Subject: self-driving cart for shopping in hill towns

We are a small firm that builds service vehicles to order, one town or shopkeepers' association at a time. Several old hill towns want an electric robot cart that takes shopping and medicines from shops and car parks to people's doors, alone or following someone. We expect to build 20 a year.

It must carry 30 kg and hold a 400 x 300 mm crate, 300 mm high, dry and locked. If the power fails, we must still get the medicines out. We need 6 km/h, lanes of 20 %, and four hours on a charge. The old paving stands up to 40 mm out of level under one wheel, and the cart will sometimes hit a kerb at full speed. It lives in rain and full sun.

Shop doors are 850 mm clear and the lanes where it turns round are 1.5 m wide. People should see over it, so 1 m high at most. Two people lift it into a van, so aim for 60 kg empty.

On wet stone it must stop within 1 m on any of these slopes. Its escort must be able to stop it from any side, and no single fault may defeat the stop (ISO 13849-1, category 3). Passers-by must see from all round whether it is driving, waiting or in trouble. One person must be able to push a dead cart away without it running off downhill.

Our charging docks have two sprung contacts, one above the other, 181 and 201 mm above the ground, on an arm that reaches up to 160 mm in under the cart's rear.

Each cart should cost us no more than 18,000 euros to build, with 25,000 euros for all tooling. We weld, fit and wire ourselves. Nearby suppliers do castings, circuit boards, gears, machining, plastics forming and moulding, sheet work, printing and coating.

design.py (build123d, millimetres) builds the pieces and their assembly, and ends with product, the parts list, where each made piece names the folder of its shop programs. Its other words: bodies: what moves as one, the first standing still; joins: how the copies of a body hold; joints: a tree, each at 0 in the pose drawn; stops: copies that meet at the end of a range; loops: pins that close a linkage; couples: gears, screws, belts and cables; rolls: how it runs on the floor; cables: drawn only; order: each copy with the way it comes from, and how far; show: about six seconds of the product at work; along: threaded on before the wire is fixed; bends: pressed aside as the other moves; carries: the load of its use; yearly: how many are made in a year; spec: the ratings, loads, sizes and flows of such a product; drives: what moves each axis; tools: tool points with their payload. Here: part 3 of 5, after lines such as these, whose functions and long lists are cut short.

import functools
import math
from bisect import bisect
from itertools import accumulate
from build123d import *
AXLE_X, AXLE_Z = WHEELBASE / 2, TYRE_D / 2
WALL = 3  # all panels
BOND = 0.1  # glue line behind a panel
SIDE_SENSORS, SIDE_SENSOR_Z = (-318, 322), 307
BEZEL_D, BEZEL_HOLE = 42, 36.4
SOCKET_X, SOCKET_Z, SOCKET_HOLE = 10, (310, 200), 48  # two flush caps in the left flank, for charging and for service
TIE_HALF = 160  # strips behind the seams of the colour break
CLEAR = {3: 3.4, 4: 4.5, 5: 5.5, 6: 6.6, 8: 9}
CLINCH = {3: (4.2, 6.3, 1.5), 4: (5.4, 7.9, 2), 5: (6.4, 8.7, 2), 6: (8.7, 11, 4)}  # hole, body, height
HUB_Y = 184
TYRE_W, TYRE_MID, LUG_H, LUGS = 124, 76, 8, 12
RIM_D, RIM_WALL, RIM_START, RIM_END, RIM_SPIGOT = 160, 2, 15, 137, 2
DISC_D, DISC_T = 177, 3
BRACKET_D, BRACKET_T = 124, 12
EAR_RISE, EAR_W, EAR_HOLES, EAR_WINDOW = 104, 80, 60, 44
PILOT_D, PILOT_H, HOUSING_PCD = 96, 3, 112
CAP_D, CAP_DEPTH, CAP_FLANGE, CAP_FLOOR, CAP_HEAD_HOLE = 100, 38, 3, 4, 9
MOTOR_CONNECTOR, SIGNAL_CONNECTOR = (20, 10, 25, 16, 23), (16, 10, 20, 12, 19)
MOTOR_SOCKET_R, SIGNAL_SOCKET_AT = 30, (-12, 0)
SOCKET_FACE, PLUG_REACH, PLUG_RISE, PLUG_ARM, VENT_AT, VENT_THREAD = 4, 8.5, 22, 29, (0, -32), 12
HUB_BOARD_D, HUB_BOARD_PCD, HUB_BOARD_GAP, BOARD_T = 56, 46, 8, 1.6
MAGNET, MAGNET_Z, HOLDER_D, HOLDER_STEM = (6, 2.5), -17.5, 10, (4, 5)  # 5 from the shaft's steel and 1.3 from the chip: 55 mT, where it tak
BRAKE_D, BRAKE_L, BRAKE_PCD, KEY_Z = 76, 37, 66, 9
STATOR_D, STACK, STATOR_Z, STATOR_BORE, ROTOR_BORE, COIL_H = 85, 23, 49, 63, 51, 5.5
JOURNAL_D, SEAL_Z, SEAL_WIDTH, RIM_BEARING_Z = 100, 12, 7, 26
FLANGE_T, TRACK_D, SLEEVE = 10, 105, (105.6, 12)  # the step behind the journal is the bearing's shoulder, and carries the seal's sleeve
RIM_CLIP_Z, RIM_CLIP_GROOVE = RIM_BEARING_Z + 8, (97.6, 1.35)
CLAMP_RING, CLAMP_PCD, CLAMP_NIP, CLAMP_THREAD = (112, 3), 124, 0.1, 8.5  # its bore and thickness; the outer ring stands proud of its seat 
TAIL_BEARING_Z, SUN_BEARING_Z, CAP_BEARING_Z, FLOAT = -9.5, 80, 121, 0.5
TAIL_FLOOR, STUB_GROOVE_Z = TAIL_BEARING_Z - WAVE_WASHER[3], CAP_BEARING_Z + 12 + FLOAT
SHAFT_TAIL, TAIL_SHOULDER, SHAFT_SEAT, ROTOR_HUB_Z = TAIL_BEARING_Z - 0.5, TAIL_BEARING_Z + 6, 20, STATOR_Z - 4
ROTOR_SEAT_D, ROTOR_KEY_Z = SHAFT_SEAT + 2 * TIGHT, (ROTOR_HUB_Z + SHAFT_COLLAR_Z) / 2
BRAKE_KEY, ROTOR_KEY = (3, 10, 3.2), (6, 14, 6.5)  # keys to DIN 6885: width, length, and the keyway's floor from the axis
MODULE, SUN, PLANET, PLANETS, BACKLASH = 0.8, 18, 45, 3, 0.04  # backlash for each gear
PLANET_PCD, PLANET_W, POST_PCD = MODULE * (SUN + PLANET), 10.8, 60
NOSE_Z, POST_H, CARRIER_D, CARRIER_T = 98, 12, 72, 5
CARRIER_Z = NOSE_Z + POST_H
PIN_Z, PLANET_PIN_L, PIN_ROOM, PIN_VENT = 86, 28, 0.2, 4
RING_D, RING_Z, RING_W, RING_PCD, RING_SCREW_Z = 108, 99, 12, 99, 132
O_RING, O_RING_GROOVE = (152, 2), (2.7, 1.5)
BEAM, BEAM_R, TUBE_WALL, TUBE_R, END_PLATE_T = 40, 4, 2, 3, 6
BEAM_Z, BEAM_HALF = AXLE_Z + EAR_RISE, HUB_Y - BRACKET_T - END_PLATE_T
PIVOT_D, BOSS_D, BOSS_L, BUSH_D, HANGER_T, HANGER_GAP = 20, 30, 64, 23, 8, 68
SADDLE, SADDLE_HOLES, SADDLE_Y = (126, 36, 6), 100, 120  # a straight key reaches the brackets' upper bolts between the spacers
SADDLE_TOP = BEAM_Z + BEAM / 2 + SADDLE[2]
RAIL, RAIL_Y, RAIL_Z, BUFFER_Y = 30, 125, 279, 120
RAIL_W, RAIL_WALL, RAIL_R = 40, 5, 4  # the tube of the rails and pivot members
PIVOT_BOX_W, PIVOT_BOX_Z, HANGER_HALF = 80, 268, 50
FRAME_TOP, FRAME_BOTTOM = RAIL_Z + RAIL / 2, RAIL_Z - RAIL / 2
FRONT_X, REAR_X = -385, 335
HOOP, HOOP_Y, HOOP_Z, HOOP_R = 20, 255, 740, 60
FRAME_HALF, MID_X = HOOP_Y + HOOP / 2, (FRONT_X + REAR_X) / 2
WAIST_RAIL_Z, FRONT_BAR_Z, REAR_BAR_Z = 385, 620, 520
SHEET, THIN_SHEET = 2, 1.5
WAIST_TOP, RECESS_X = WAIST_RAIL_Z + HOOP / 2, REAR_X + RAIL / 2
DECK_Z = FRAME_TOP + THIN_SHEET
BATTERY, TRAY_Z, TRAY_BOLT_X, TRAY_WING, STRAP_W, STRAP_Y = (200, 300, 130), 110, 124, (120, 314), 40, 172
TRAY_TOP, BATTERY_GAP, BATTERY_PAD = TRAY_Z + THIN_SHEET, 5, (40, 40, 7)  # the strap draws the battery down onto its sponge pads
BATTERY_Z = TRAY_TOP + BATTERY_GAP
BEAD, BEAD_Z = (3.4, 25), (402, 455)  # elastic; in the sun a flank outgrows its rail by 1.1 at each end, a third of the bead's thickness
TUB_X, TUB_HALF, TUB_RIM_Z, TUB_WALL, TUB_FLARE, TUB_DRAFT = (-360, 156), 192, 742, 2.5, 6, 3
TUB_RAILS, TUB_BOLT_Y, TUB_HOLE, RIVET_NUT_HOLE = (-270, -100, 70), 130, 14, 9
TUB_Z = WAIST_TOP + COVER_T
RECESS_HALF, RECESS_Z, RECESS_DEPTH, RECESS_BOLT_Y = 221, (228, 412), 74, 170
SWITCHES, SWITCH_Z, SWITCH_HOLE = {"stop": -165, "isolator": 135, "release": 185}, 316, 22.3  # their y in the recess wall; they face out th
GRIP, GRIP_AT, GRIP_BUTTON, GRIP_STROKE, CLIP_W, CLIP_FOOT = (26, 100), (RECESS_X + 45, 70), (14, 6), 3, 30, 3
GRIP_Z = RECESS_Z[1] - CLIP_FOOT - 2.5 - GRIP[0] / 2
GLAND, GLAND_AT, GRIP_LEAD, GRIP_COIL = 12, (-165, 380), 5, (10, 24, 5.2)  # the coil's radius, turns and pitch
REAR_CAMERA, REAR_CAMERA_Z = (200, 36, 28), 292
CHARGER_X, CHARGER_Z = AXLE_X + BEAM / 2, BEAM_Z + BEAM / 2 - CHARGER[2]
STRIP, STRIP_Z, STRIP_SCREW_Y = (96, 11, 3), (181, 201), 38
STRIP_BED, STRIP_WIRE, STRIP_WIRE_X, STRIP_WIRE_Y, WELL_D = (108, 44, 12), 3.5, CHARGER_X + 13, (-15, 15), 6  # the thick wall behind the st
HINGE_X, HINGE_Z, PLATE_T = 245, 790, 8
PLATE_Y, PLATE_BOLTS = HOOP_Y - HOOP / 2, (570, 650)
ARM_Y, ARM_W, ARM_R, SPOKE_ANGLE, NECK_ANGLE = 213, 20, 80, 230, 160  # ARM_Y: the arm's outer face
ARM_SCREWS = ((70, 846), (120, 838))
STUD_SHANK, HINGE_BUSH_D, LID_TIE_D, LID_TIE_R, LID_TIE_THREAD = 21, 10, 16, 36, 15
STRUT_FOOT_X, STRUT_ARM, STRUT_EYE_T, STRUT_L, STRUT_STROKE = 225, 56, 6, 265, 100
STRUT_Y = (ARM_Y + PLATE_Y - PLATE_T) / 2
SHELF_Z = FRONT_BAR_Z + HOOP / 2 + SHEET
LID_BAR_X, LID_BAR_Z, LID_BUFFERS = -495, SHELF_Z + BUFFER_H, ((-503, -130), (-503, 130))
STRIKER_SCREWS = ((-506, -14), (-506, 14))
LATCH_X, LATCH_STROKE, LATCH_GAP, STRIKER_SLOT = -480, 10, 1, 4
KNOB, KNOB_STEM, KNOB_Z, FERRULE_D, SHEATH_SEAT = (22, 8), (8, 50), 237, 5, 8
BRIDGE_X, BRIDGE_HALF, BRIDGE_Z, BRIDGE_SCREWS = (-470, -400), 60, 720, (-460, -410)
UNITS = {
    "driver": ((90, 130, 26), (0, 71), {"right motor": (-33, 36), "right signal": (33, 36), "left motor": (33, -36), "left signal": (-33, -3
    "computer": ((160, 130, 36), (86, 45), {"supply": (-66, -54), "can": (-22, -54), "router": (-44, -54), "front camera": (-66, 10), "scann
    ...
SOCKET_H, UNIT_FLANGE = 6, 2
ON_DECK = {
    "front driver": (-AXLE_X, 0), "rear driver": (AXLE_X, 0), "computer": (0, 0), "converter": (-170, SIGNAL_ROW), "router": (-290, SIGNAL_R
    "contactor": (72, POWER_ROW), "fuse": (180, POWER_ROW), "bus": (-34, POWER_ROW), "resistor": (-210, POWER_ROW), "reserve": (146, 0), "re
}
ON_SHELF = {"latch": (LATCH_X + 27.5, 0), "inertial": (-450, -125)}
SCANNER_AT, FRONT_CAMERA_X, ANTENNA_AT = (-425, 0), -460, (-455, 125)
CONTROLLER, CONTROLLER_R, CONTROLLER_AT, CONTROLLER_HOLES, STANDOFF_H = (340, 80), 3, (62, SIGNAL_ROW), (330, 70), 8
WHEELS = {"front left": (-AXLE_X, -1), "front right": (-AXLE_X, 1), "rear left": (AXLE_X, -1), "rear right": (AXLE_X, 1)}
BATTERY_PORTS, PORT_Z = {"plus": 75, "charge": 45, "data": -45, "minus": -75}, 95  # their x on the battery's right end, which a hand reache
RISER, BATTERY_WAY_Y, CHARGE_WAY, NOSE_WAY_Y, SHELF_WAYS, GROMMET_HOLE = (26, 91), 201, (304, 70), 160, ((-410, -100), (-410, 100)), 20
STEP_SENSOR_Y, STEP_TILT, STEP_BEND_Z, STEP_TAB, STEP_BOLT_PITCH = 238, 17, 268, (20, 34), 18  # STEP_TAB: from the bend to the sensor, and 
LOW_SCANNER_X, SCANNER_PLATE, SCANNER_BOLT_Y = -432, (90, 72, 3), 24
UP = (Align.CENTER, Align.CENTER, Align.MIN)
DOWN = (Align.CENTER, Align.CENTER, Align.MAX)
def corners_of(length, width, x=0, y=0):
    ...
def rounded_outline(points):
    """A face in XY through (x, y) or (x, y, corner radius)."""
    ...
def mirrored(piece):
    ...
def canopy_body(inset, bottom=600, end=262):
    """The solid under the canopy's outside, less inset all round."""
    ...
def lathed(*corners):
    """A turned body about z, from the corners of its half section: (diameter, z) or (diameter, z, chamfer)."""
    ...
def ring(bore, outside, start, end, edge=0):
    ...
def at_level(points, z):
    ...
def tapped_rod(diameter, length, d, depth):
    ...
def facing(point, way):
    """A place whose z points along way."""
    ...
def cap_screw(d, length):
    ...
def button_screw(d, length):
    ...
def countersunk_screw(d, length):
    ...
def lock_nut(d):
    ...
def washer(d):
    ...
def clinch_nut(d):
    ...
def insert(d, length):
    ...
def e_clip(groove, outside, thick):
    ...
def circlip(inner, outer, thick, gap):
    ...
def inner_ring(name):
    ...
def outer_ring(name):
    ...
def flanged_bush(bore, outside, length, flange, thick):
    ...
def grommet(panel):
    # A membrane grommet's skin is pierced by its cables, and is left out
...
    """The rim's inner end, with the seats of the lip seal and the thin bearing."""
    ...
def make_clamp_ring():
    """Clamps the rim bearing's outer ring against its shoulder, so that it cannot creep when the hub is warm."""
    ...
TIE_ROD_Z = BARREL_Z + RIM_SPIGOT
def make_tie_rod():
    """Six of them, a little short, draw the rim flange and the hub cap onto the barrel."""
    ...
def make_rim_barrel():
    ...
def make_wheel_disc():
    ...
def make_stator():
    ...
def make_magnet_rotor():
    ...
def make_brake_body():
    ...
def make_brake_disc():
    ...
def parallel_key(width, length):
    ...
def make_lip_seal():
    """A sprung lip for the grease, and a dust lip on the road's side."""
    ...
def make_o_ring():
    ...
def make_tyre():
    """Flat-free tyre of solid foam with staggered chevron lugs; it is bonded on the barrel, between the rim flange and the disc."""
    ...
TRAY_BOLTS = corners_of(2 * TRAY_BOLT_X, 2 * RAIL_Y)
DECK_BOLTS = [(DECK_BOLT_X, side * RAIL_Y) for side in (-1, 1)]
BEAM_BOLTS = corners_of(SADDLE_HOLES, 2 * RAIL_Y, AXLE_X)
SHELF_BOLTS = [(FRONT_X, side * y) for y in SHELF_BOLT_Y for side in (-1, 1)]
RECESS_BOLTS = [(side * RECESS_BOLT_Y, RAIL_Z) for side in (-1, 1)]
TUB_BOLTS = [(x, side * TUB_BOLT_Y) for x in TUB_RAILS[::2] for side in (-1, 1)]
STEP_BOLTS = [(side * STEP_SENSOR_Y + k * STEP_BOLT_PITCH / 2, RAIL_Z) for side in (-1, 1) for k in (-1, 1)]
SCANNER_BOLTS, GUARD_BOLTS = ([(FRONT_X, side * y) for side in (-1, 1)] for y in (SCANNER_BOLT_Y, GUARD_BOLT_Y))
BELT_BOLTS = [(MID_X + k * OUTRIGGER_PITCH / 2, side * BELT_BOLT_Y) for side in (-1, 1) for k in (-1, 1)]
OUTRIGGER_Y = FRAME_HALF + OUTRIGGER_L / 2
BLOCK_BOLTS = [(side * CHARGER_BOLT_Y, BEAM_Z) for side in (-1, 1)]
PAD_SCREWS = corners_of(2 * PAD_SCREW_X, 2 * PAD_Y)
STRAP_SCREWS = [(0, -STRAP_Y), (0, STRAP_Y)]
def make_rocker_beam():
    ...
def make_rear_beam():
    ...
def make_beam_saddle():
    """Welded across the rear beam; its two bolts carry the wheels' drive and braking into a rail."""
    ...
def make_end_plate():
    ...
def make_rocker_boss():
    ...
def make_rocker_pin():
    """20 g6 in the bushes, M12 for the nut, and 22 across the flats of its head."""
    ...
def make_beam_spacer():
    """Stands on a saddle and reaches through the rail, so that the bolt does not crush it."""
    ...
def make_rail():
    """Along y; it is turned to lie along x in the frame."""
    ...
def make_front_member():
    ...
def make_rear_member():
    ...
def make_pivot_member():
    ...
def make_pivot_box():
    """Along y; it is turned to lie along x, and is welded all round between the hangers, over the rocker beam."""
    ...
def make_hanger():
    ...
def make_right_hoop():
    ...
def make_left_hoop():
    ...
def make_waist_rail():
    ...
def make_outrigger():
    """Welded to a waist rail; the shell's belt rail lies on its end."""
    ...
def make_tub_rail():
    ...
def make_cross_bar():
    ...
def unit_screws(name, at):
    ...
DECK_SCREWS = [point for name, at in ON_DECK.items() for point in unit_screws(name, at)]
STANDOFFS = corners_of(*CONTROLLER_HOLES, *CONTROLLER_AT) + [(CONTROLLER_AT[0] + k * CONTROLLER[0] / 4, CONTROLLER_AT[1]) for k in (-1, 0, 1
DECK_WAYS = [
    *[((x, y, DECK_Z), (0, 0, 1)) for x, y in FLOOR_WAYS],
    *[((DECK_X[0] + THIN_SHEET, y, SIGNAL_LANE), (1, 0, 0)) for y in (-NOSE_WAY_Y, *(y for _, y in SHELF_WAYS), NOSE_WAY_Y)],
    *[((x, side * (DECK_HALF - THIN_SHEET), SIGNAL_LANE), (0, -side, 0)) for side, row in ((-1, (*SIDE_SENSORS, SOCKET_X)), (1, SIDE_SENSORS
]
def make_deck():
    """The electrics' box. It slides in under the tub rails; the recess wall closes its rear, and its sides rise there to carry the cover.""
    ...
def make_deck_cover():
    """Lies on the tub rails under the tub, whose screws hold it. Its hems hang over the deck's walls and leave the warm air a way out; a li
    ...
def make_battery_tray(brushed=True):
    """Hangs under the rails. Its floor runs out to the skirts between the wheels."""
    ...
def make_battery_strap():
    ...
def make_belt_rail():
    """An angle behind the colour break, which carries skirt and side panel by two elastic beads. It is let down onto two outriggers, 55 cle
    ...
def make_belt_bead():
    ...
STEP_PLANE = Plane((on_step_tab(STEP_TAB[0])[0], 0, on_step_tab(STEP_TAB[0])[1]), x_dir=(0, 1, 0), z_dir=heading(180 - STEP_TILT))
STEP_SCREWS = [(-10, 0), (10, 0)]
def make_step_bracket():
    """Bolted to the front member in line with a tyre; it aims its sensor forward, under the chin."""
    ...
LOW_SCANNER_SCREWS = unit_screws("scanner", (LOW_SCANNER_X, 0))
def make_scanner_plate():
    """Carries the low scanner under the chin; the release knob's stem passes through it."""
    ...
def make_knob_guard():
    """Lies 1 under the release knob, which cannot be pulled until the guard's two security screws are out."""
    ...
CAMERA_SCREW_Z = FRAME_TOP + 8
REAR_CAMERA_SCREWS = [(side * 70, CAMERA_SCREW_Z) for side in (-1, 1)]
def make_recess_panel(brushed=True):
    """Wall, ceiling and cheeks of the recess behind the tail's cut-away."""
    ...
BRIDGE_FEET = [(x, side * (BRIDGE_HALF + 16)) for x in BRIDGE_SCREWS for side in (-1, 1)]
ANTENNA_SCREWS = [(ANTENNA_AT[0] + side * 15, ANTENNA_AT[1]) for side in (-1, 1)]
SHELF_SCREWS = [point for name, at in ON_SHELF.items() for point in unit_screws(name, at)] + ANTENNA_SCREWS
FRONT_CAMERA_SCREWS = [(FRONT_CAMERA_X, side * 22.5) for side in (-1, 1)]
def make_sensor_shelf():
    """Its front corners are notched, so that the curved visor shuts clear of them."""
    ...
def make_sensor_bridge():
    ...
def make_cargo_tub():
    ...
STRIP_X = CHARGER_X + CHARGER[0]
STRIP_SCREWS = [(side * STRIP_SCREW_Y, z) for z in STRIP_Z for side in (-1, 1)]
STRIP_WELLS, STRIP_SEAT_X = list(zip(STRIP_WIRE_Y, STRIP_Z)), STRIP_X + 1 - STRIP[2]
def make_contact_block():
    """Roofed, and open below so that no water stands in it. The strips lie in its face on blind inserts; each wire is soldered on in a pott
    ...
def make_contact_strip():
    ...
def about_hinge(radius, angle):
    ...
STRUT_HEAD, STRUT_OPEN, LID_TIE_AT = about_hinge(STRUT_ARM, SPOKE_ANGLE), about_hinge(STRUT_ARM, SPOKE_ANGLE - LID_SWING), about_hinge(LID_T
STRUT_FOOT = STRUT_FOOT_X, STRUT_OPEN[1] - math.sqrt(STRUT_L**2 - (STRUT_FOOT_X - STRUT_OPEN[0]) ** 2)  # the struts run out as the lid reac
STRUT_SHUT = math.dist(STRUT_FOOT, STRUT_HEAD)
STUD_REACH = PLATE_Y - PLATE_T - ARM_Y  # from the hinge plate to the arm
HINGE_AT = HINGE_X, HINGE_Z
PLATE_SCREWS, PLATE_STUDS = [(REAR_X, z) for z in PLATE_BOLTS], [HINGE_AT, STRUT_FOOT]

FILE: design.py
def make_hinge_plate():
    """Drawn in x and z of the cart; it is bolted inside a hoop's rear leg. The studs' holes leave room to set the lid's gaps."""
    low, high = PLATE_BOLTS
    with BuildPart() as plate:
        with BuildSketch():
            add(rounded_outline([
                (REAR_X + 10, low - 16, 5), (REAR_X + 10, high + 16, 20), (HINGE_X + 10, HINGE_Z + 16, 14), (HINGE_X - 12, HINGE_Z + 16, 12), (STRUT_FOOT[0] - 14, STRUT_FOOT[1] - 14, 12),
            ]))
            add(rounded_outline([(STRUT_FOOT[0] + 10, low - 2, 12), (REAR_X - 13, low + 6, 12), (REAR_X - 13, high + 6, 12), (HINGE_X + 5, HINGE_Z - 24, 6)]), mode=Mode.SUBTRACT)
            for points, d in ((PLATE_SCREWS, 6), (PLATE_STUDS, 8)):
                with Locations(*points):
                    Circle(CLEAR[d] / 2, mode=Mode.SUBTRACT)
        extrude(amount=PLATE_T)
    return plate.part


def make_lid_arm():
    """A gooseneck that swings round the rear panel's edge."""
    with BuildPart() as arm:
        with BuildSketch():
            with Locations(HINGE_AT, STRUT_HEAD):
                Circle(12)
            SlotArc(CenterArc(HINGE_AT, ARM_R, NECK_ANGLE, SPOKE_ANGLE - NECK_ANGLE), ARM_W)
            for start, end in ((HINGE_AT, about_hinge(ARM_R, SPOKE_ANGLE)), (about_hinge(ARM_R, NECK_ANGLE), ARM_SCREWS[1]), ARM_SCREWS):
                SlotCenterPoint((Vector(start) + Vector(end)) / 2, end, ARM_W)
            for points, d in (([HINGE_AT], HINGE_BUSH_D), ([STRUT_HEAD, LID_TIE_AT], CLEAR[8]), (ARM_SCREWS, CLEAR[5])):
                with Locations(*points):
                    Circle(d / 2, mode=Mode.SUBTRACT)
        extrude(amount=PLATE_T)
    return arm.part


LID_TIE_L = 2 * (ARM_Y - PLATE_T)


def make_lid_tie():
    """Joins the two arms, so that the struts do not cock them on their bushes."""
    return tapped_rod(LID_TIE_D, LID_TIE_L, 8, LID_TIE_THREAD)


HINGE_JOURNAL, STRUT_JOURNAL, STUD_FLAT = PLATE_T + 1.4, STRUT_EYE_T + 0.5, 5
HINGE_BODY, STRUT_BODY = STUD_REACH - 1.2, (STUD_REACH - STRUT_JOURNAL) / 2
# The body's diameter, flats and length; the journal's diameter and length; the groove and thickness of its E-clip to DIN 6799.
HINGE_STUD, STRUT_STUD = (24, 19, HINGE_BODY, 8, HINGE_JOURNAL, 7, 0.9), (18, 15, STRUT_BODY, 6, STRUT_JOURNAL, 5, 0.7)


def stud(collar, flats, body, journal, length, groove, clip):
    """An M8 shank below z = 0, a body with flats for a spanner, and a journal."""
    d, end = journal - 0.03, body + length
    with BuildPart() as part:
        add(lathed(
            (0, -STUD_SHANK), (8, -STUD_SHANK, 0.8), (8, 0), (collar, 0), (collar, body, 0.3), (d, body), (d, end),
            (groove, end), (groove, end + clip + 0.05), (d, end + clip + 0.05), (d, end + clip + 2, 0.4), (0, end + clip + 2),
        ))
        with Locations(*[(0, side * (flats + collar) / 2, body) for side in (-1, 1)]):
            Box(collar, collar, STUD_FLAT, align=DOWN, mode=Mode.SUBTRACT)
    return part.part


def make_hinge_stud():
    return stud(*HINGE_STUD)


def make_strut_stud():
    return stud(*STRUT_STUD)


def strut_eye(x, way):
    with BuildPart() as eye:
        with Locations((x, 0)):
            Cylinder(6, STRUT_EYE_T)
            with Locations((way * 8, 0)):
                Box(16, 9.6, STRUT_EYE_T)
            Hole(6.1 / 2)
    return eye.part


def make_strut_tube():
    with BuildPart() as tube:
        with Locations(Plane.YZ):
            add(lathed((0, 16), (15, 16, 2), (15, 146, 1), (6.2, 146), (6.2, 22), (0, 22)))
        add(strut_eye(0, 1))
    return tube.part


def make_strut_rod():
    with BuildPart() as rod:
        with Locations(Plane.YZ.offset(STRUT_SHUT - 16)):
            Cylinder(3, STRUT_L - STRUT_STROKE - 40, align=DOWN)
        add(strut_eye(STRUT_SHUT, -1))
    return rod.part


def make_right_lid_block():
    """Bonded in the corner of the canopy's roof and side."""
    (front, high), (rear, low) = ARM_SCREWS
    with BuildPart() as block:
        with BuildSketch(Plane.XZ.offset(-ARM_Y)):
            Polygon((front - 20, high - 8), (rear + 20, low - 14), (rear + 20, 900), (front - 20, 900), align=None)
        extrude(amount=-40)
        add(canopy_body(WALL + BOND), mode=Mode.INTERSECT)
        with Locations(Plane.XZ.offset(-ARM_Y)), Locations(*ARM_SCREWS):
            Hole(3, 12)
    return block.part


def make_left_lid_block():
    return mirrored(make_right_lid_block())


def make_lid_bar():
    """Bonded behind the visor's foot. It rests on two buffers and carries the striker."""
    with BuildPart() as bar:
        with Locations((LID_BAR_X, 0, LID_BAR_Z)):
            Box(60, 2 * TIE_HALF, 18, align=(Align.MAX, Align.CENTER, Align.MIN))
        add(canopy_body(WALL + BOND), mode=Mode.INTERSECT)
        with Locations(*at_level(STRIKER_SCREWS, LID_BAR_Z)):
            Hole(2.5, 11)
    return bar.part


def make_striker():
    start, end = STRIKER_SCREWS[0][0] - 8, LATCH_X - 3
    with BuildPart() as striker:
        with BuildSketch():
            with Locations(((start + end) / 2, 0)):
                RectangleRounded(end - start, 44, 3)
            with Locations(*STRIKER_SCREWS):  # slots to set the bolt's overlap
                SlotCenterToCenter(STRIKER_SLOT, CLEAR[4], mode=Mode.SUBTRACT)
        extrude(amount=SHEET)
    return striker.part


BOLT_Z, BOLT = LID_BAR_Z + LATCH_GAP - SHELF_Z, 10


def make_latch_body():
    with BuildPart() as body:
        add(cased("latch"))
        with Locations((-UNITS["latch"][0][0] / 2, 0, BOLT_Z + BOLT / 2)):
            Box(2 * (LATCH_STROKE + 14), BOLT + 0.2, BOLT + 0.2, mode=Mode.SUBTRACT)
        with Locations(facing((UNITS["latch"][0][0] / 2, 0, BOLT_Z + BOLT / 2), (1, 0, 0))):
            Cylinder(4, SHEATH_SEAT, align=UP)  # seat of the release cable's sheath, in line with the bolt
    return body.part


def make_release_knob():
    """The wire is swaged in its stem, which slides in the front member's lower wall."""
    (d, high), (stem, length) = KNOB, KNOB_STEM
    return lathed((2, 0), (d, 0, 2), (d, high, 1), (stem, high + 1), (stem, length, 0.8), (2, length))


def make_sheath_ferrule():
    return lathed((2.4, -TUBE_WALL), (FERRULE_D - 0.1, -TUBE_WALL, 0.4), (FERRULE_D - 0.1, 0), (7, 0), (7, 12), (4, 12), (4, 2), (2.4, 2))


def make_latch_bolt():
    """Its top slopes, so that the closing lid pushes it in."""
    face = -UNITS["latch"][0][0] / 2
    with BuildPart() as bolt:
        with BuildSketch(Plane.XZ):
            Polygon((face - LATCH_STROKE, BOLT_Z), (face + 14, BOLT_Z), (face + 14, BOLT_Z + BOLT), (face - 2, BOLT_Z + BOLT), (face - LATCH_STROKE, BOLT_Z + 1), align=None)
        extrude(amount=BOLT / 2, both=True)
    return bolt.part


# ---------------------------------------------------------------- the controller board and the bought electrics
UNIT_THREAD = 7

def cased(name):
    """A bought unit standing on z = 0, with keyed sockets on top."""
    size, holes, sockets = UNITS[name]
    flange = [max(side, 2 * hole + 12) for side, hole in zip(size, holes)]
    with BuildPart() as unit:
        Box(*size, align=UP)
        fillet(unit.edges().filter_by(Axis.Z), 4)
        for x, y in sockets.values():
            with Locations((x, y, size[2])):
                Box(13, 13, SOCKET_H, align=UP)
                with Locations((0, 6.5, 0)):
                    Box(3, 2, SOCKET_H, align=UP)
        if any(key.endswith(name) for key in ON_DECK):
            with BuildSketch():
                RectangleRounded(*flange, 4)
                with Locations(*unit_screws(name, (0, 0))):
                    Circle(CLEAR[4] / 2, mode=Mode.SUBTRACT)
            extrude(amount=UNIT_FLANGE)
        else:
            with Locations(*unit_screws(name, (0, 0))):
                Hole(2, UNIT_THREAD)
    return unit.part


def finned(name, fins, length):
    """A unit with cooling grooves in its top."""
    with BuildPart() as unit:
        add(cased(name))
        with Locations(*[(0, y, UNITS[name][0][2]) for y in fins]):
            Box(length, 4, 8, align=DOWN, mode=Mode.SUBTRACT)
    return unit.part


def make_controller_board():
    with BuildPart() as board:
        with BuildSketch():
            RectangleRounded(*CONTROLLER, CONTROLLER_R)
            with Locations(*[(x - CONTROLLER_AT[0], y - CONTROLLER_AT[1]) for x, y in STANDOFFS]):
                Circle(1.6, mode=Mode.SUBTRACT)
        extrude(amount=BOARD_T)
    return board.part


def make_battery():
    with BuildPart() as battery:
        Box(*BATTERY, align=UP)
        fillet(battery.edges().filter_by(Axis.Z), 8)
        chamfer(battery.edges().group_by(Axis.Z)[-1], 2)
        with Locations(*[facing((x, BATTERY[1] / 2, PORT_Z), (0, 1, 0)) for x in BATTERY_PORTS.values()]):
            Cylinder(10, SOCKET_H, align=UP)
    return battery.part


def make_scanner():
    with BuildPart() as scanner:
        add(cased("scanner"))
        add(lathed((0, 34), (48, 34), (42, 62), (44, 62), (44, 70, 2), (0, 70)))
    return scanner.part


def make_front_camera():
    """Hangs below z = 0 and looks along -x."""
    with BuildPart() as camera:
        with BuildSketch(Plane.YZ), Locations((0, -12.5)):
            RectangleRounded(90, 25, 10)
        extrude(amount=12.5, both=True)
        with Locations(Plane.YZ.offset(-12.5)), Locations(*[(y, -12.5) for y in (-30, -8, 20, 33)]):
            Hole(4, 1)
        with Locations(*[(0, y) for _, y in FRONT_CAMERA_SCREWS]):
            Hole(2, UNIT_THREAD)
    return camera.part


def make_rear_camera():
    """An oblong depth camera, its back on z = 0."""
    wide, high, deep = REAR_CAMERA
    with BuildPart() as camera:
        with BuildSketch():
            SlotOverall(wide, high)
        extrude(amount=deep)
        with BuildSketch(Plane.XY.offset(deep)):
            SlotOverall(wide - 8, high - 8)
        extrude(amount=-1.5, mode=Mode.SUBTRACT)
        with Locations((-60, 0, deep), (-20, 0, deep), (60, 0, deep)):
            Hole(7, 3)
        with Locations((0, CAMERA_SCREW_Z - REAR_CAMERA_Z)):
            Cylinder(5, 8, align=DOWN)  # socket
        with Locations(*[(y, z - REAR_CAMERA_Z) for y, z in REAR_CAMERA_SCREWS]):
            Hole(2, UNIT_THREAD + 1)
    return camera.part


def make_window_camera():
    with BuildPart() as camera:
        Box(30, 30, 16, align=DOWN)
        fillet(camera.edges().filter_by(Axis.Z), 3)
        add(lathed((0, 0), (14, 0), (14, 6, 0.5), (0, 6)))
    return camera.part


def make_antenna():
    with BuildPart() as antenna:
        add(lathed((0, 0), (54, 0), (54, 8), (44, 16), (0, 16)))
        with Locations(*[(x - ANTENNA_AT[0], 0) for x, _ in ANTENNA_SCREWS]):
            Hole(2, UNIT_THREAD)
    return antenna.part


def make_step_sensor():
    """Its back lies on z = 0, and it looks along -y."""
    with BuildPart() as sensor:
        Box(34, 26, 16, align=UP)
        with Locations(Plane.XZ.offset(13)), Locations((-7, 8), (7, 8)):
            Hole(4, 1)
        with Locations(*STEP_SCREWS):
            Hole(2, 12)
    return sensor.part


def make_sensor_bezel():
    with BuildPart() as bezel:
        add(lathed((26, -12, 0.5), (BEZEL_HOLE - 0.3, -12, 0.5), (BEZEL_HOLE - 0.3, 0), (BEZEL_D, 0), (BEZEL_D, 2.5, 1), (26, 2.5, 1)))
    return bezel.part


def make_range_sensor():
    return lathed((0, -26), (10, -26), (10, -20), (25.9, -20, 1), (25.9, 1), (20, 1), (19, 0.2), (18, 1), (0, 1))


def flank_socket():
    """Its flange lies behind the skirt, and its cap closes flush."""
    glue = -WALL - 0.45
    return lathed((0, -30), (24, -30), (24, glue - 3), (60, glue - 3), (60, glue), (SOCKET_HOLE - 0.2, glue), (SOCKET_HOLE - 0.2, 0, 0.6), (0, 0))


def make_switch_body():
    """The collar and threaded neck of a switch for a 22 mm panel hole."""
    return lathed((0, -13), (22, -13), (22, 0), (29.5, 0), (29.5, 11, 1), (18.3, 11), (18.3, 5), (0, 5))


def make_switch_nut():
    return ring(22, 29, -THIN_SHEET - 6, -THIN_SHEET, 0.5)


def make_contacts():
    """The contact block that clips on a switch's neck."""
    with BuildPart() as block:
        with Locations((0, 0, -13)):
            Box(38, 30, 34, align=DOWN)
        fillet(block.edges().filter_by(Axis.Z), 2)
    return block.part


def make_stop_head():
    return lathed((0, 10), (18, 10), (18, 20), (40, 20, 1.5), (40, 29), (35, 36), (22, 39), (0, 39))


def make_isolator_key():
    with BuildPart() as key:
        add(lathed((0, 5.1), (18, 5.1), (18, 18), (0, 18)))
        with Locations((0, 0, 14)):
            Box(44, 8, 20, align=UP)
        fillet(key.edges().filter_by(Axis.Y).group_by(Axis.Z)[-1], 6)
    return key.part


def make_release_key():
    with BuildPart() as key:
        add(lathed((0, 5.1), (18, 5.1), (18, 12, 0.6), (0, 12)))
        with BuildSketch(Plane.XZ), Locations((0, 12)):
            Rectangle(8, 12, align=(Align.CENTER, Align.MIN))
            with Locations((0, 20)):
                RectangleRounded(24, 20, 7)
        extrude(amount=1, both=True)
    return key.part


def make_release_grip():
    """Along z, about its middle; the lead leaves its lower end."""
    (d, length), (button, high) = GRIP, GRIP_BUTTON
    return lathed((0, -length / 2), (9, -length / 2), (d, 14 - length / 2), (d, length / 2, 2), (button + 0.3, length / 2), (button + 0.3, length / 2 - high), (0, length / 2 - high))


def make_grip_button():
    d, high = GRIP_BUTTON
    return lathed((0, GRIP[1] / 2 - 2), (d, GRIP[1] / 2 - 2), (d, GRIP[1] / 2 + high - 2, 1), (0, GRIP[1] / 2 + high - 2))


def make_grip_clip():
    """Its foot lies on z = 0, and its jaws open downward."""
    drop = RECESS_Z[1] - GRIP_Z
    with BuildPart() as clip:
        with BuildSketch(Plane.XZ):
            Rectangle(18, drop, align=(Align.CENTER, Align.MAX))
            with Locations((0, -drop)):
                Circle(GRIP[0] / 2 + 2)
                Circle(GRIP[0] / 2, mode=Mode.SUBTRACT)
                Rectangle(0.85 * GRIP[0], GRIP[0], align=(Align.CENTER, Align.MAX), mode=Mode.SUBTRACT)
        extrude(amount=CLIP_W / 2, both=True)
        with Locations(facing((0, 0, -drop), (0, 0, -1))):
            CounterBoreHole(CLEAR[4] / 2, 4.2, drop - CLIP_FOOT)
    return clip.part


# ---------------------------------------------------------------- places
SIDES = (-1, 1)
HUBS = [Plane((x, side * HUB_Y, AXLE_Z), x_dir=(-side, 0, 0), z_dir=(0, side, 0)).location for x, side in WHEELS.values()]
OVER, ALONG_X, DRAWN_IN_XZ = Rot(0, 180, 0), Rot(0, 0, -90), Rot(90, 0, 0)
FORWARD, BACKWARD, UPWARD, DOWNWARD = (-1, 0, 0), (1, 0, 0), (0, 0, 1), (0, 0, -1)
IN_KEYWAY = Plane((0, 0, 0), x_dir=(0, 0, 1), z_dir=(0, 1, 0)).location
HUB_BOARD_Z = -BRACKET_T - HUB_BOARD_GAP
DISC_TOP = RIM_END + DISC_T
PIVOT = Pos(-AXLE_X, 0, BEAM_Z) * Rot(0, 90, 0)
HANGER_OUT = HANGER_GAP / 2 + HANGER_T
CONTROLLER_Z = FRAME_TOP + STANDOFF_H
SIDE_SPOTS = [flank_spot(x, SIDE_SENSOR_Z, side) for x in SIDE_SENSORS for side in SIDES]
CHARGE_SPOT, SERVICE_SPOT = (flank_spot(SOCKET_X, z, -1) for z in SOCKET_Z)
STOP_SPOT, ISOLATOR_SPOT, RELEASE_SPOT = (facing((RECESS_X + THIN_SHEET, y, SWITCH_Z), BACKWARD) for y in SWITCHES.values())
GRIP_SPOT, GLAND_SPOT = facing((*GRIP_AT, GRIP_Z), (0, 1, 0)), facing((RECESS_X + THIN_SHEET, *GLAND_AT), BACKWARD)
STEP_SPOTS = [Pos(0, side * STEP_SENSOR_Y, 0) * STEP_PLANE.location for side in SIDES]
BELT_SPOTS = [Pos(MID_X, 0, 0) * Rot(0, 0, angle) for angle in (180, 0)]
SCANNER_PLATE_Z = FRAME_BOTTOM - SCANNER_PLATE[2]
STRUT_WAY = Vector(STRUT_FOOT[0] - STRUT_HEAD[0], 0, STRUT_FOOT[1] - STRUT_HEAD[1]).normalized()
STRUTS = [Plane((STRUT_HEAD[0], side * STRUT_Y, STRUT_HEAD[1]), x_dir=STRUT_WAY, z_dir=(0, 1, 0)).location for side in SIDES]


def in_hubs(z=0, points=((0, 0),), turn=Location()):
    return [hub * Pos(x, y, z) * turn for hub in HUBS for x, y in points]


def level(z, points, turn=Location()):
    return [Pos(x, y, z) * turn for x, y in points]


def both_sides(y, points, way=1):
    """Places at (x, z) on the left and on the right; their z points outward, or inward if way is -1."""
    return [facing((x, side * y, z), (0, side * way, 0)) for side in SIDES for x, z in points]


def crosswise(x, points, way=BACKWARD):
    return [facing((x, y, z), way) for y, z in points]


def copies(piece, places):
    return [place * piece for place in places]


# Where the frame's rivet nuts, the studs' nuts and the battery's pads lie
FRAME_NUTS = (
    level(WAIST_TOP, TUB_BOLTS) + level(FRAME_TOP, TRAY_BOLTS + DECK_BOLTS) + level(FRONT_BAR_Z + HOOP / 2, SHELF_BOLTS) + level(FRAME_BOTTOM, TRAY_BOLTS, OVER)
    + crosswise(RECESS_X, RECESS_BOLTS) + both_sides(PLATE_Y, PLATE_SCREWS, -1) + crosswise(FRONT_X - RAIL / 2, STEP_BOLTS, FORWARD) + level(FRAME_BOTTOM, SCANNER_BOLTS + GUARD_BOLTS, OVER)
)
STUD_SEATS = both_sides(PLATE_Y, PLATE_STUDS) + both_sides(ARM_Y - PLATE_T, [STRUT_HEAD], -1)
PAD_SPOTS = [
    *[facing((x, y, BATTERY_Z + 90), (-x, 0, 0)) for x, y in corners_of(BATTERY[0] + 2 * BATTERY_GAP, 200)], *level(TRAY_TOP, corners_of(140, 240)),
    *both_sides(BATTERY[1] / 2 + BATTERY_GAP, [(0, BATTERY_Z + 90)], -1),
]

if __name__ == "__main__":
    unit_screw, board_screw, frame_screw = button_screw(4, 8), cap_screw(3, 6), button_screw(6, 16)
    assembly = Compound(children=[
        *copies(make_rail(), [Pos(MID_X, side * RAIL_Y, RAIL_Z) * ALONG_X for side in SIDES]),  # Rail
        Pos(FRONT_X, 0, RAIL_Z) * make_front_member(),  # Front member-1
        Pos(REAR_X, 0, RAIL_Z) * make_rear_member(),  # Rear member-1
        *copies(make_pivot_member(), [Pos(-AXLE_X + side * (HANGER_OUT + RAIL_W / 2), 0, RAIL_Z) for side in SIDES]),  # Pivot member
        Pos(-AXLE_X, 0, PIVOT_BOX_Z) * ALONG_X * make_pivot_box(),  # Pivot box-1
        *copies(make_hanger(), [facing((-AXLE_X + x, 0, BEAM_Z), BACKWARD) for x in (-HANGER_OUT, HANGER_GAP / 2)]),  # Hanger
        Pos(0, -HOOP_Y, 0) * make_left_hoop(),  # Left hoop-1
        Pos(0, HOOP_Y, 0) * make_right_hoop(),  # Right hoop-1
        *copies(make_waist_rail(), [Pos(MID_X, side * HOOP_Y, WAIST_RAIL_Z) * Rot(0, 0, -90 * side) for side in SIDES]),  # Waist rail
        *copies(make_outrigger(), [Pos(x, math.copysign(OUTRIGGER_Y, y), WAIST_RAIL_Z) * Rot(0, 0, 180 * (y < 0)) for x, y in BELT_BOLTS]),  # Outrigger
        *copies(make_tub_rail(), [Pos(x, 0, WAIST_RAIL_Z) for x in TUB_RAILS]),  # Tub rail
        *copies(make_cross_bar(), [Pos(FRONT_X, 0, FRONT_BAR_Z), Pos(REAR_X, 0, REAR_BAR_Z)]),  # Cross bar
        *copies(make_tube_plug(), both_sides(FRAME_HALF, [(FRONT_X, RAIL_Z), (REAR_X, RAIL_Z)])),  # Tube plug
        *copies(make_rivet_nut(), FRAME_NUTS),  # Rivet nut
        *copies(make_buffer(), [Pos(-AXLE_X, side * BUFFER_Y, FRAME_BOTTOM) for side in SIDES]),  # Rocker buffer
        # axles
        Pos(-AXLE_X, 0, BEAM_Z) * make_rocker_beam(),  # Rocker beam-1
        Pos(AXLE_X, 0, BEAM_Z) * make_rear_beam(),  # Rear beam-1
        *copies(make_beam_saddle(), [Pos(AXLE_X, side * SADDLE_Y, BEAM_Z + BEAM / 2) * Rot(0, 0, 180 * (side < 0)) for side in SIDES]),  # Beam saddle
        *copies(make_end_plate(), in_hubs(-BRACKET_T - END_PLATE_T, [(0, EAR_RISE)])),  # End plate
        PIVOT * make_rocker_boss(),  # Rocker boss-1
        *copies(flanged_bush(PIVOT_D, BUSH_D, 16.5, 30, 1.5), [PIVOT * turn * Pos(0, 0, BOSS_L / 2) for turn in (OVER, Location())]),  # Rocker bush
        PIVOT * Pos(0, 0, -HANGER_OUT) * make_rocker_pin(),  # Rocker pin-1
        PIVOT * Pos(0, 0, HANGER_OUT) * washer(12),  # Rocker washer-1
        PIVOT * Pos(0, 0, HANGER_OUT + 5) * lock_nut(12),  # Rocker nut-1
        *copies(make_beam_spacer(), level(SADDLE_TOP, BEAM_BOLTS)),  # Beam spacer
        *copies(cap_screw(8, 65), level(DECK_Z + 1.6, BEAM_BOLTS)),  # Beam bolt
        *copies(washer(8), level(DECK_Z, BEAM_BOLTS)),  # Beam washer
        *copies(lock_nut(8), level(BEAM_Z + BEAM / 2, BEAM_BOLTS, OVER)),  # Beam nut
        *copies(cap_screw(8, 18), in_hubs(-BRACKET_T - END_PLATE_T, EAR_BOLTS, OVER)),  # Bracket bolt
        # hub drives
        *copies(make_wheel_bracket(), in_hubs()),  # Wheel bracket
        *copies(make_drive_housing(), in_hubs()),  # Drive housing
        *copies(make_encoder_cap(), in_hubs()),  # Encoder cap
        *copies(cap_screw(5, 20), in_hubs(-BRACKET_T, HOUSING_SCREWS, OVER)),  # Housing screw
        *copies(cap_screw(4, 10), in_hubs(-BRACKET_T - CAP_FLANGE, CAP_SCREWS, OVER)),  # Encoder cap screw
        *copies(hub_socket(*MOTOR_CONNECTOR), in_hubs(CAP_Z, [MOTOR_SOCKET_AT], OVER)),  # Motor socket
        *copies(hub_plug(*MOTOR_CONNECTOR), in_hubs(CAP_Z, [MOTOR_SOCKET_AT], OVER)),  # Motor plug
        *copies(hub_socket(*SIGNAL_CONNECTOR), in_hubs(CAP_Z, [SIGNAL_SOCKET_AT], OVER)),  # Signal socket
        *copies(hub_plug(*SIGNAL_CONNECTOR), in_hubs(CAP_Z, [SIGNAL_SOCKET_AT], OVER)),  # Signal plug
        *copies(thin_nut(MOTOR_CONNECTOR[0]), in_hubs(CAP_Z + CAP_FLOOR, [MOTOR_SOCKET_AT])),  # Motor socket nut
        *copies(thin_nut(SIGNAL_CONNECTOR[0]), in_hubs(CAP_Z + CAP_FLOOR, [SIGNAL_SOCKET_AT])),  # Signal socket nut
        *copies(make_hub_vent(), in_hubs(CAP_Z, [VENT_AT], OVER)),  # Hub vent
        *copies(make_hub_board(), in_hubs(HUB_BOARD_Z, turn=OVER)),  # Hub board
        *copies(ring(3.2, 6, 0, HUB_BOARD_GAP), in_hubs(HUB_BOARD_Z, BOARD_SCREWS)),  # Board spacer
        *copies(cap_screw(3, 16), in_hubs(HUB_BOARD_Z - BOARD_T, BOARD_SCREWS, OVER)),  # Hub board screw
        *copies(make_brake_body(), in_hubs(-PILOT_H)),  # Brake body
        *copies(make_brake_disc(), in_hubs(-PILOT_H)),  # Brake disc
        *copies(cap_screw(4, 45), in_hubs(BRAKE_L - PILOT_H, BRAKE_SCREWS)),  # Brake screw
        *copies(make_stator(), in_hubs(STATOR_Z)),  # Motor stator
        *copies(make_magnet_rotor(), in_hubs(STATOR_Z)),  # Motor rotor
        *copies(make_rotor_shaft(), in_hubs()),  # Rotor shaft
        *copies(make_rotor_hub(), in_hubs(ROTOR_HUB_Z, turn=Rot(0, 0, 90))),  # Rotor hub
        *copies(parallel_key(*BRAKE_KEY[:2]), in_hubs(KEY_Z, [(0, BRAKE_KEY[2])], IN_KEYWAY)),  # Brake key
        *copies(parallel_key(*ROTOR_KEY[:2]), in_hubs(ROTOR_KEY_Z, [(0, ROTOR_KEY[2])], IN_KEYWAY)),  # Rotor key
        *copies(make_magnet_holder(), in_hubs()),  # Magnet holder
        *copies(lathed((0, 0), (MAGNET[0], 0, 0.2), (*MAGNET, 0.2), (0, MAGNET[1])), in_hubs(MAGNET_Z)),  # Encoder magnet
        *copies(inner_ring("698"), in_hubs(TAIL_BEARING_Z)),  # Tail bearing inner
        *copies(outer_ring("698"), in_hubs(TAIL_BEARING_Z)),  # Tail bearing outer
        *copies(make_wave_washer(), in_hubs(TAIL_FLOOR)),  # Wave washer
        *copies(inner_ring("6903"), in_hubs(SUN_BEARING_Z)),  # Sun bearing inner
        *copies(outer_ring("6903"), in_hubs(SUN_BEARING_Z)),  # Sun bearing outer
        *copies(lathed((0, 0), (8, 0, 0.5), (8, PLANET_PIN_L, 0.5), (0, PLANET_PIN_L)), in_hubs(PIN_Z, PLANET_PINS)),  # Planet pin
        *copies(make_planet(), [hub * Rot(0, 0, k * 360 / PLANETS) * Pos(PLANET_PCD / 2, 0, PLANET_Z) for hub in HUBS for k in range(PLANETS)]),  # Planet
        *copies(ring(11, 12, 0, 10, 0.2), in_hubs(PLANET_Z + 0.4, PLANET_PINS)),  # Needle cup
        *copies(ring(8.02, 10.98, 0, 9), in_hubs(PLANET_Z + 0.9, PLANET_PINS)),  # Needle cage
        *copies(ring(8.1, 14, 0, 0.5), in_hubs(NOSE_Z, PLANET_PINS) + in_hubs(CARRIER_Z - 0.5, PLANET_PINS)),  # Planet shim
        *copies(make_carrier_post(), in_hubs(NOSE_Z, POSTS)),  # Carrier post
        *copies(make_carrier(), in_hubs()),  # Carrier
        *copies(cap_screw(5, 30), in_hubs(CARRIER_Z + CARRIER_T, POSTS)),  # Carrier screw
        *copies(inner_ring("6203"), in_hubs(CAP_BEARING_Z)),  # Cap bearing inner
        *copies(outer_ring("6203"), in_hubs(CAP_BEARING_Z)),  # Cap bearing outer
        *copies(circlip(16.2, 21, 1, 3.3), in_hubs(STUB_GROOVE_Z + 0.05)),  # Shaft circlip
        *copies(circlip(35, 42.5, 1.75, 7), in_hubs(CAP_BEARING_Z - 1.8)),  # Bore circlip
        *copies(inner_ring("rim"), in_hubs(RIM_BEARING_Z)),  # Rim bearing inner
        *copies(outer_ring("rim"), in_hubs(RIM_BEARING_Z)),  # Rim bearing outer
        *copies(circlip(RIM_CLIP_GROOVE[0], RIM_CLIP_GROOVE[0] + 10, 1.25, 10), in_hubs(RIM_CLIP_Z + 0.05)),  # Rim clip
        *copies(make_clamp_ring(), in_hubs(RIM_CLIP_Z)),  # Clamp ring
        *copies(cap_screw(3, 10), in_hubs(RIM_CLIP_Z + CLAMP_RING[1], CLAMP_SCREWS)),  # Clamp screw
        *copies(ring(TRACK_D, SLEEVE[0], 0, SLEEVE[1]), in_hubs(FLANGE_T)),  # Wear sleeve
        *copies(make_lip_seal(), in_hubs(SEAL_Z + 0.3)),  # Lip seal
        *copies(make_ring_gear(), in_hubs(RING_Z)),  # Ring gear
        *copies(cap_screw(4, 30), in_hubs(RING_SCREW_Z, RING_SCREWS)),  # Ring screw
        *copies(make_hub_cap(), in_hubs()),  # Hub cap
        *copies(make_o_ring(), in_hubs(RIM_END - O_RING_GROOVE[1] / 2)),  # O-ring
        *copies(make_rim_flange(), in_hubs()),  # Rim flange
        *copies(make_rim_barrel(), in_hubs()),  # Rim barrel
        *copies(make_tyre(), [Location((x, side * (HUB_Y + TYRE_MID), AXLE_Z), (-90, 0, 0)) for x, side in WHEELS.values()]),  # Tyre
        *copies(make_wheel_disc(), in_hubs(RIM_END)),  # Wheel disc
        *copies(make_tie_rod(), in_hubs(TIE_ROD_Z, TIE_SCREWS)),  # Tie rod
        *copies(button_screw(5, 20), in_hubs(DISC_TOP, TIE_SCREWS)),  # Tie screw
        *copies(button_screw(5, 20), in_hubs(SEAL_Z, TIE_SCREWS, OVER)),  # Flange screw
        *copies(button_screw(6, 12), in_hubs(DISC_TOP, DISC_SCREWS)),  # Disc screw
        *copies(button_screw(4, 10), in_hubs(DISC_TOP, SMALL_SCREWS)),  # Small disc screw
        # deck and battery
        Location() * make_deck(),  # Deck-1
        *copies(frame_screw, level(DECK_Z, TRAY_BOLTS + DECK_BOLTS)),  # Deck bolt
        *copies(clinch_nut(4), level(FRAME_TOP, DECK_SCREWS, OVER)),  # Deck nut
        *copies(grommet(THIN_SHEET), [facing(*way) for way in DECK_WAYS]),  # Deck grommet
        *copies(grommet(SHEET), level(SHELF_Z, SHELF_WAYS)),  # Large grommet
        Location() * make_deck_cover(),  # Deck cover-1
        *copies(ring(3, CLINCH[3][0], 0, STANDOFF_H), level(FRAME_TOP, STANDOFFS)),  # Standoff
        Pos(*CONTROLLER_AT, CONTROLLER_Z) * make_controller_board(),  # Controller board-1
        *copies(board_screw, level(CONTROLLER_Z + BOARD_T, STANDOFFS)),  # Controller screw
        *copies(finned("driver", (-58, -50, -16, -9, 58), 70), level(DECK_Z, [ON_DECK["front driver"], ON_DECK["rear driver"]])),  # Motor driver
        Pos(*ON_DECK["computer"], DECK_Z) * finned("computer", range(-40, 57, 8), 110),  # Computer-1
        Pos(*ON_DECK["converter"], DECK_Z) * finned("converter", (-20, -12), 60),  # Converter-1
        Pos(*ON_DECK["router"], DECK_Z) * cased("router"),  # Router-1
        Pos(*ON_DECK["contactor"], DECK_Z) * cased("contactor"),  # Contactor-1
        Pos(*ON_DECK["fuse"], DECK_Z) * cased("fuse"),  # Fuse box-1
        Pos(*ON_DECK["bus"], DECK_Z) * cased("bus"),  # Minus bus-1
        Pos(*ON_DECK["resistor"], DECK_Z) * finned("resistor", (-13, 13), 140),  # Braking resistor-1
        Pos(*ON_DECK["reserve"], DECK_Z) * cased("reserve"),  # Reserve battery-1
        Pos(*ON_DECK["receiver"], DECK_Z) * cased("receiver"),  # Stop receiver-1
        *copies(unit_screw, level(DECK_Z + UNIT_FLANGE, DECK_SCREWS)),  # Deck screw
        Location() * make_battery_tray(),  # Battery tray-1
        *copies(frame_screw, level(FRAME_BOTTOM - THIN_SHEET, TRAY_BOLTS, OVER)),  # Tray bolt
        *copies(clinch_nut(6), level(TRAY_Z, STRAP_SCREWS, OVER)),  # Tray nut
        *copies(Box(*BATTERY_PAD, align=UP), PAD_SPOTS),  # Battery pad
        Pos(0, 0, BATTERY_Z) * make_battery(),  # Battery-1
        Location() * make_battery_strap(),  # Battery strap-1
        *copies(button_screw(6, 10), level(TRAY_TOP + SHEET, STRAP_SCREWS)),  # Strap screw
        # under the nose
        *copies(make_step_bracket(), [Pos(0, side * STEP_SENSOR_Y, 0) for side in SIDES]),  # Step bracket
        *copies(frame_screw, crosswise(FRONT_X - RAIL / 2 - SHEET, STEP_BOLTS, FORWARD)),  # Step bolt
        *copies(make_step_sensor(), STEP_SPOTS),  # Step sensor
        *copies(button_screw(4, 10), [spot * place for spot in STEP_SPOTS for place in level(-SHEET, STEP_SCREWS, OVER)]),  # Step sensor screw
        Pos(0, 0, SCANNER_PLATE_Z) * make_scanner_plate(),  # Scanner plate-1
        *copies(frame_screw, level(SCANNER_PLATE_Z, SCANNER_BOLTS, OVER)),  # Scanner bolt
        Pos(FRONT_X, 0, KNOB_Z) * make_release_knob(),  # Release knob-1
        Location() * make_knob_guard(),  # Knob guard-1
        *copies(frame_screw, level(FRAME_BOTTOM - SHEET, GUARD_BOLTS, OVER)),  # Security screw
        Pos(FRONT_X, 0, FRAME_TOP) * make_sheath_ferrule(),  # Sheath ferrule-1

        # rear recess and charging contacts
        Location() * make_recess_panel(),  # Recess panel-1
        *copies(frame_screw, crosswise(RECESS_X + THIN_SHEET, RECESS_BOLTS)),  # Recess bolt
        facing((RECESS_X + THIN_SHEET, 0, REAR_CAMERA_Z), BACKWARD) * make_rear_camera(),  # Rear camera-1
        *copies(unit_screw, crosswise(RECESS_X, REAR_CAMERA_SCREWS, FORWARD)),  # Rear camera screw
        STOP_SPOT * make_switch_body(),  # Stop button body-1
        STOP_SPOT * make_stop_head(),  # Stop button head-1
        STOP_SPOT * make_switch_nut(),  # Stop button nut-1
        STOP_SPOT * make_contacts(),  # Stop button contacts-1
        ISOLATOR_SPOT * make_switch_body(),  # Isolator body-1
        ISOLATOR_SPOT * make_isolator_key(),  # Isolator key-1
        ISOLATOR_SPOT * make_switch_nut(),  # Isolator nut-1
        ISOLATOR_SPOT * make_contacts(),  # Isolator contacts-1
        RELEASE_SPOT * make_switch_body(),  # Brake release body-1
        RELEASE_SPOT * make_release_key(),  # Brake release key-1
        RELEASE_SPOT * make_switch_nut(),  # Brake release nut-1
        RELEASE_SPOT * make_contacts(),  # Brake release contacts-1
        GRIP_SPOT * make_release_grip(),  # Release grip-1
        GRIP_SPOT * make_grip_button(),  # Grip button-1
        Pos(*GRIP_AT, RECESS_Z[1]) * make_grip_clip(),  # Grip clip-1
        Pos(*GRIP_AT, RECESS_Z[1] - CLIP_FOOT) * OVER * unit_screw,  # Clip screw-1
        Pos(*GRIP_AT, RECESS_Z[1] + THIN_SHEET) * clinch_nut(4),  # Clip nut-1
        GLAND_SPOT * make_cable_gland(),  # Cable gland-1
        facing((RECESS_X, *GLAND_AT), FORWARD) * thin_nut(GLAND),  # Gland nut-1
        Location() * make_contact_block(),  # Contact block-1
        *copies(button_screw(6, 12), crosswise(CHARGER_X - TUBE_WALL, BLOCK_BOLTS, FORWARD)),  # Block bolt
        *copies(insert(6, 10), crosswise(CHARGER_X, BLOCK_BOLTS, FORWARD)),  # Block insert
        *copies(make_contact_strip(), crosswise(STRIP_X + 1, [(0, z) for z in STRIP_Z])),  # Contact strip
        *copies(insert(3, 6), crosswise(STRIP_SEAT_X, STRIP_SCREWS)),  # Strip insert
        *copies(ring(STRIP_WIRE, WELL_D, 0, STRIP_SEAT_X - STRIP_X + STRIP_BED[2]), crosswise(STRIP_SEAT_X, STRIP_WELLS, FORWARD)),  # Well potting
        *copies(countersunk_screw(3, 8), crosswise(STRIP_X + 1, STRIP_SCREWS)),  # Strip screw
        # body
        Location() * make_front_panel(),  # Front panel-1
        Location() * make_rear_panel(),  # Rear panel-1
        Location() * make_nose(),  # Nose-1
        Location() * make_tail(),  # Tail-1
        Location() * make_nose_tie(),  # Nose tie-1
        Location() * make_tail_tie(),  # Tail tie-1
        Location() * make_window_frame(),  # Window frame-1
        PANE_PLANE.offset(BOND).location * make_window_pane(),  # Window pane-1
        WINDOW_SEAT_PLANE.location * make_window_camera(),  # Window camera-1
        Location() * make_rear_seal(),  # Rear seal-1
        Location() * make_left_side_panel(),  # Left side panel-1
        Location() * make_right_side_panel(),  # Right side panel-1
        Location() * make_left_skirt(),  # Left skirt-1
        Location() * make_right_skirt(),  # Right skirt-1
        Location() * make_left_front_corner(),  # Left front corner-1
        Location() * make_right_front_corner(),  # Right front corner-1
        Location() * make_left_rear_corner(),  # Left rear corner-1
        Location() * make_right_rear_corner(),  # Right rear corner-1
        Location() * make_left_front_channel(),  # Left front channel-1
        Location() * make_right_front_channel(),  # Right front channel-1
        Location() * make_left_shoulder_channel(),  # Left shoulder channel-1
        Location() * make_right_shoulder_channel(),  # Right shoulder channel-1
        Location() * make_left_crest_channel(),  # Left crest channel-1
        Location() * make_right_crest_channel(),  # Right crest channel-1
        Location() * make_left_rear_channel(),  # Left rear channel-1
        Location() * make_right_rear_channel(),  # Right rear channel-1
        Location() * make_left_light_strip(),  # Left light strip-1
        Location() * make_right_light_strip(),  # Right light strip-1
        Location() * make_left_light_cover(),  # Left light cover-1
        Location() * make_right_light_cover(),  # Right light cover-1
        Location() * make_left_shoulder_seal(),  # Left shoulder seal-1
        Location() * make_right_shoulder_seal(),  # Right shoulder seal-1
        Location() * make_left_lid_block(),  # Left lid block-1
        Location() * make_right_lid_block(),  # Right lid block-1
        *copies(make_belt_rail(), BELT_SPOTS),  # Belt rail
        *copies(make_belt_bead(), [spot * Pos(0, 0, z) for spot in BELT_SPOTS for z in BEAD_Z]),  # Belt bead
        *copies(clinch_nut(6), level(WAIST_TOP + THIN_SHEET, BELT_BOLTS)),  # Belt nut
        *copies(washer(6), level(WAIST_TOP - HOOP, BELT_BOLTS, OVER)),  # Belt washer
        *copies(button_screw(6, 30), level(WAIST_TOP - HOOP - 3, BELT_BOLTS, OVER)),  # Belt bolt
        *copies(make_skirt_pad(), [Rot(0, 0, angle) for angle in (180, 0)]),  # Skirt pad
        *copies(insert(5, 8), level(TRAY_TOP, PAD_SCREWS, OVER)),  # Pad insert
        *copies(button_screw(5, 10), level(TRAY_Z, PAD_SCREWS, OVER)),  # Pad screw
        *copies(make_sensor_bezel(), SIDE_SPOTS),  # Sensor bezel
        *copies(make_range_sensor(), SIDE_SPOTS),  # Range sensor
        CHARGE_SPOT * flank_socket(),  # Charge socket-1
        SERVICE_SPOT * flank_socket(),  # Service socket-1
        # cargo bay and sensor shelf
        Location() * make_cargo_tub(),  # Cargo tub-1
        *copies(ring(6.4, 25, 0, 3), level(TUB_Z + TUB_WALL, TUB_BOLTS)),  # Tub washer
        *copies(button_screw(6, 20), level(TUB_Z + TUB_WALL + 3, TUB_BOLTS)),  # Tub screw
        Location() * make_sensor_shelf(),  # Sensor shelf-1
        *copies(frame_screw, level(SHELF_Z, SHELF_BOLTS)),  # Shelf bolt
        *copies(unit_screw, level(SHELF_Z - SHEET, SHELF_SCREWS, OVER)),  # Shelf screw
        Location() * make_sensor_bridge(),  # Sensor bridge-1
        *copies(clinch_nut(4), level(SHELF_Z - SHEET, BRIDGE_FEET, OVER)),  # Bridge nut
        *copies(unit_screw, level(SHELF_Z + SHEET, BRIDGE_FEET)),  # Bridge screw
        *copies(make_scanner(), [Pos(*SCANNER_AT, BRIDGE_Z), Pos(LOW_SCANNER_X, 0, SCANNER_PLATE_Z) * OVER]),  # Laser scanner
        *copies(unit_screw, level(BRIDGE_Z - SHEET, unit_screws("scanner", SCANNER_AT), OVER) + level(FRAME_BOTTOM, LOW_SCANNER_SCREWS)),  # Scanner screw
        Pos(FRONT_CAMERA_X, 0, BRIDGE_Z - SHEET) * make_front_camera(),  # Front camera-1
        *copies(unit_screw, level(BRIDGE_Z, FRONT_CAMERA_SCREWS)),  # Front camera screw
        Pos(*ON_SHELF["inertial"], SHELF_Z) * cased("inertial"),  # Inertial unit-1
        Pos(*ANTENNA_AT, SHELF_Z) * make_antenna(),  # Antenna-1
        Pos(*ON_SHELF["latch"], SHELF_Z) * make_latch_body(),  # Latch body-1
        Pos(*ON_SHELF["latch"], SHELF_Z) * make_latch_bolt(),  # Latch bolt-1
        *copies(make_buffer(), level(SHELF_Z, LID_BUFFERS, OVER)),  # Lid buffer
        # lid
        Location() * make_canopy(),  # Canopy-1
        Location() * make_lid_bar(),  # Lid bar-1
        Pos(0, 0, LID_BAR_Z - SHEET) * make_striker(),  # Striker-1
        *copies(insert(4, 8), level(LID_BAR_Z, STRIKER_SCREWS, OVER)),  # Striker insert
        *copies(unit_screw, level(LID_BAR_Z - SHEET, STRIKER_SCREWS, OVER)),  # Striker screw
        *copies(insert(5, 8), both_sides(ARM_Y, ARM_SCREWS, -1)),  # Arm insert
        *copies(cap_screw(5, 16), both_sides(ARM_Y - PLATE_T, ARM_SCREWS, -1)),  # Arm screw
        *copies(make_lid_arm(), [Pos(0, y, 0) * DRAWN_IN_XZ for y in (PLATE_T - ARM_Y, ARM_Y)]),  # Lid arm
        *copies(make_hinge_plate(), [Pos(0, y, 0) * DRAWN_IN_XZ for y in (PLATE_T - PLATE_Y, PLATE_Y)]),  # Hinge plate
        *copies(cap_screw(6, 20), both_sides(PLATE_Y - PLATE_T, PLATE_SCREWS, -1)),  # Plate bolt
        facing((LID_TIE_AT[0], -LID_TIE_L / 2, LID_TIE_AT[1]), (0, 1, 0)) * make_lid_tie(),  # Lid tie-1
        *copies(button_screw(8, 20), both_sides(ARM_Y, [LID_TIE_AT])),  # Lid tie screw
        *copies(washer(8), STUD_SEATS),  # Stud washer
        *copies(lock_nut(8), [seat * Pos(0, 0, 1.6) for seat in STUD_SEATS]),  # Stud nut
        *copies(make_hinge_stud(), both_sides(PLATE_Y - PLATE_T, [HINGE_AT], -1)),  # Hinge stud
        *copies(flanged_bush(8, HINGE_BUSH_D, 7.5, 15, 1), both_sides(ARM_Y, [HINGE_AT])),  # Hinge bush
        *copies(e_clip(7, 14, 0.9), both_sides(PLATE_Y - PLATE_T - HINGE_BODY - HINGE_JOURNAL, [HINGE_AT], -1)),  # Hinge clip
        *copies(make_strut_stud(), both_sides(PLATE_Y - PLATE_T, [STRUT_FOOT], -1) + both_sides(ARM_Y, [STRUT_HEAD])),  # Strut stud
        *copies(e_clip(5, 11, 0.7), both_sides(STRUT_Y - STRUT_JOURNAL / 2, [STRUT_FOOT], -1) + both_sides(STRUT_Y + STRUT_JOURNAL / 2, [STRUT_HEAD])),  # Strut clip
        *copies(make_strut_tube(), STRUTS),  # Strut tube
        *copies(make_strut_rod(), STRUTS),  # Strut rod
    ])


# ---------------------------------------------------------------- cables
# Over the deck they are laced in two looms and tied to the tub rails; each is drawn by itself from socket to socket, without ties
# The leads of the shell and of the shelf part at sealed plugs outside the deck's walls; these are left out
def cable(d, finish, *corners, on="frame", until=0, bend=3.3):
    """A cable through corners, bent at so many diameters. Its first corners, up to until, move with the body on."""
    points, through = [Vector(p) for p in corners], []
    legs = [b - a for a, b in zip(points, points[1:])]
    for k, point in enumerate(points):
        before, after = legs[max(k - 1, 0)], legs[min(k, len(legs) - 1)]
        reach = bend * d * math.tan(math.radians(before.get_angle(after)) / 2)
        for way, side in ((before, -1), (after, 1)) if reach > 0.01 else ((after, 0),):
            at, way = point + way.normalized() * side * reach, way.normalized()
            through.append([on if k < until else "frame", [round(v, 2) for v in at], [round(v, 4) for v in way]])
    return {"d": d, "finish": finish, "through": through}


def port(name, socket):
    size, _, sockets = UNITS[name.split()[-1]]
    (x, y), z = (ON_DECK[name], DECK_Z) if name in ON_DECK else (ON_SHELF[name], SHELF_Z)
    return x + sockets[socket][0], y + sockets[socket][1], z + size[2] + SOCKET_H
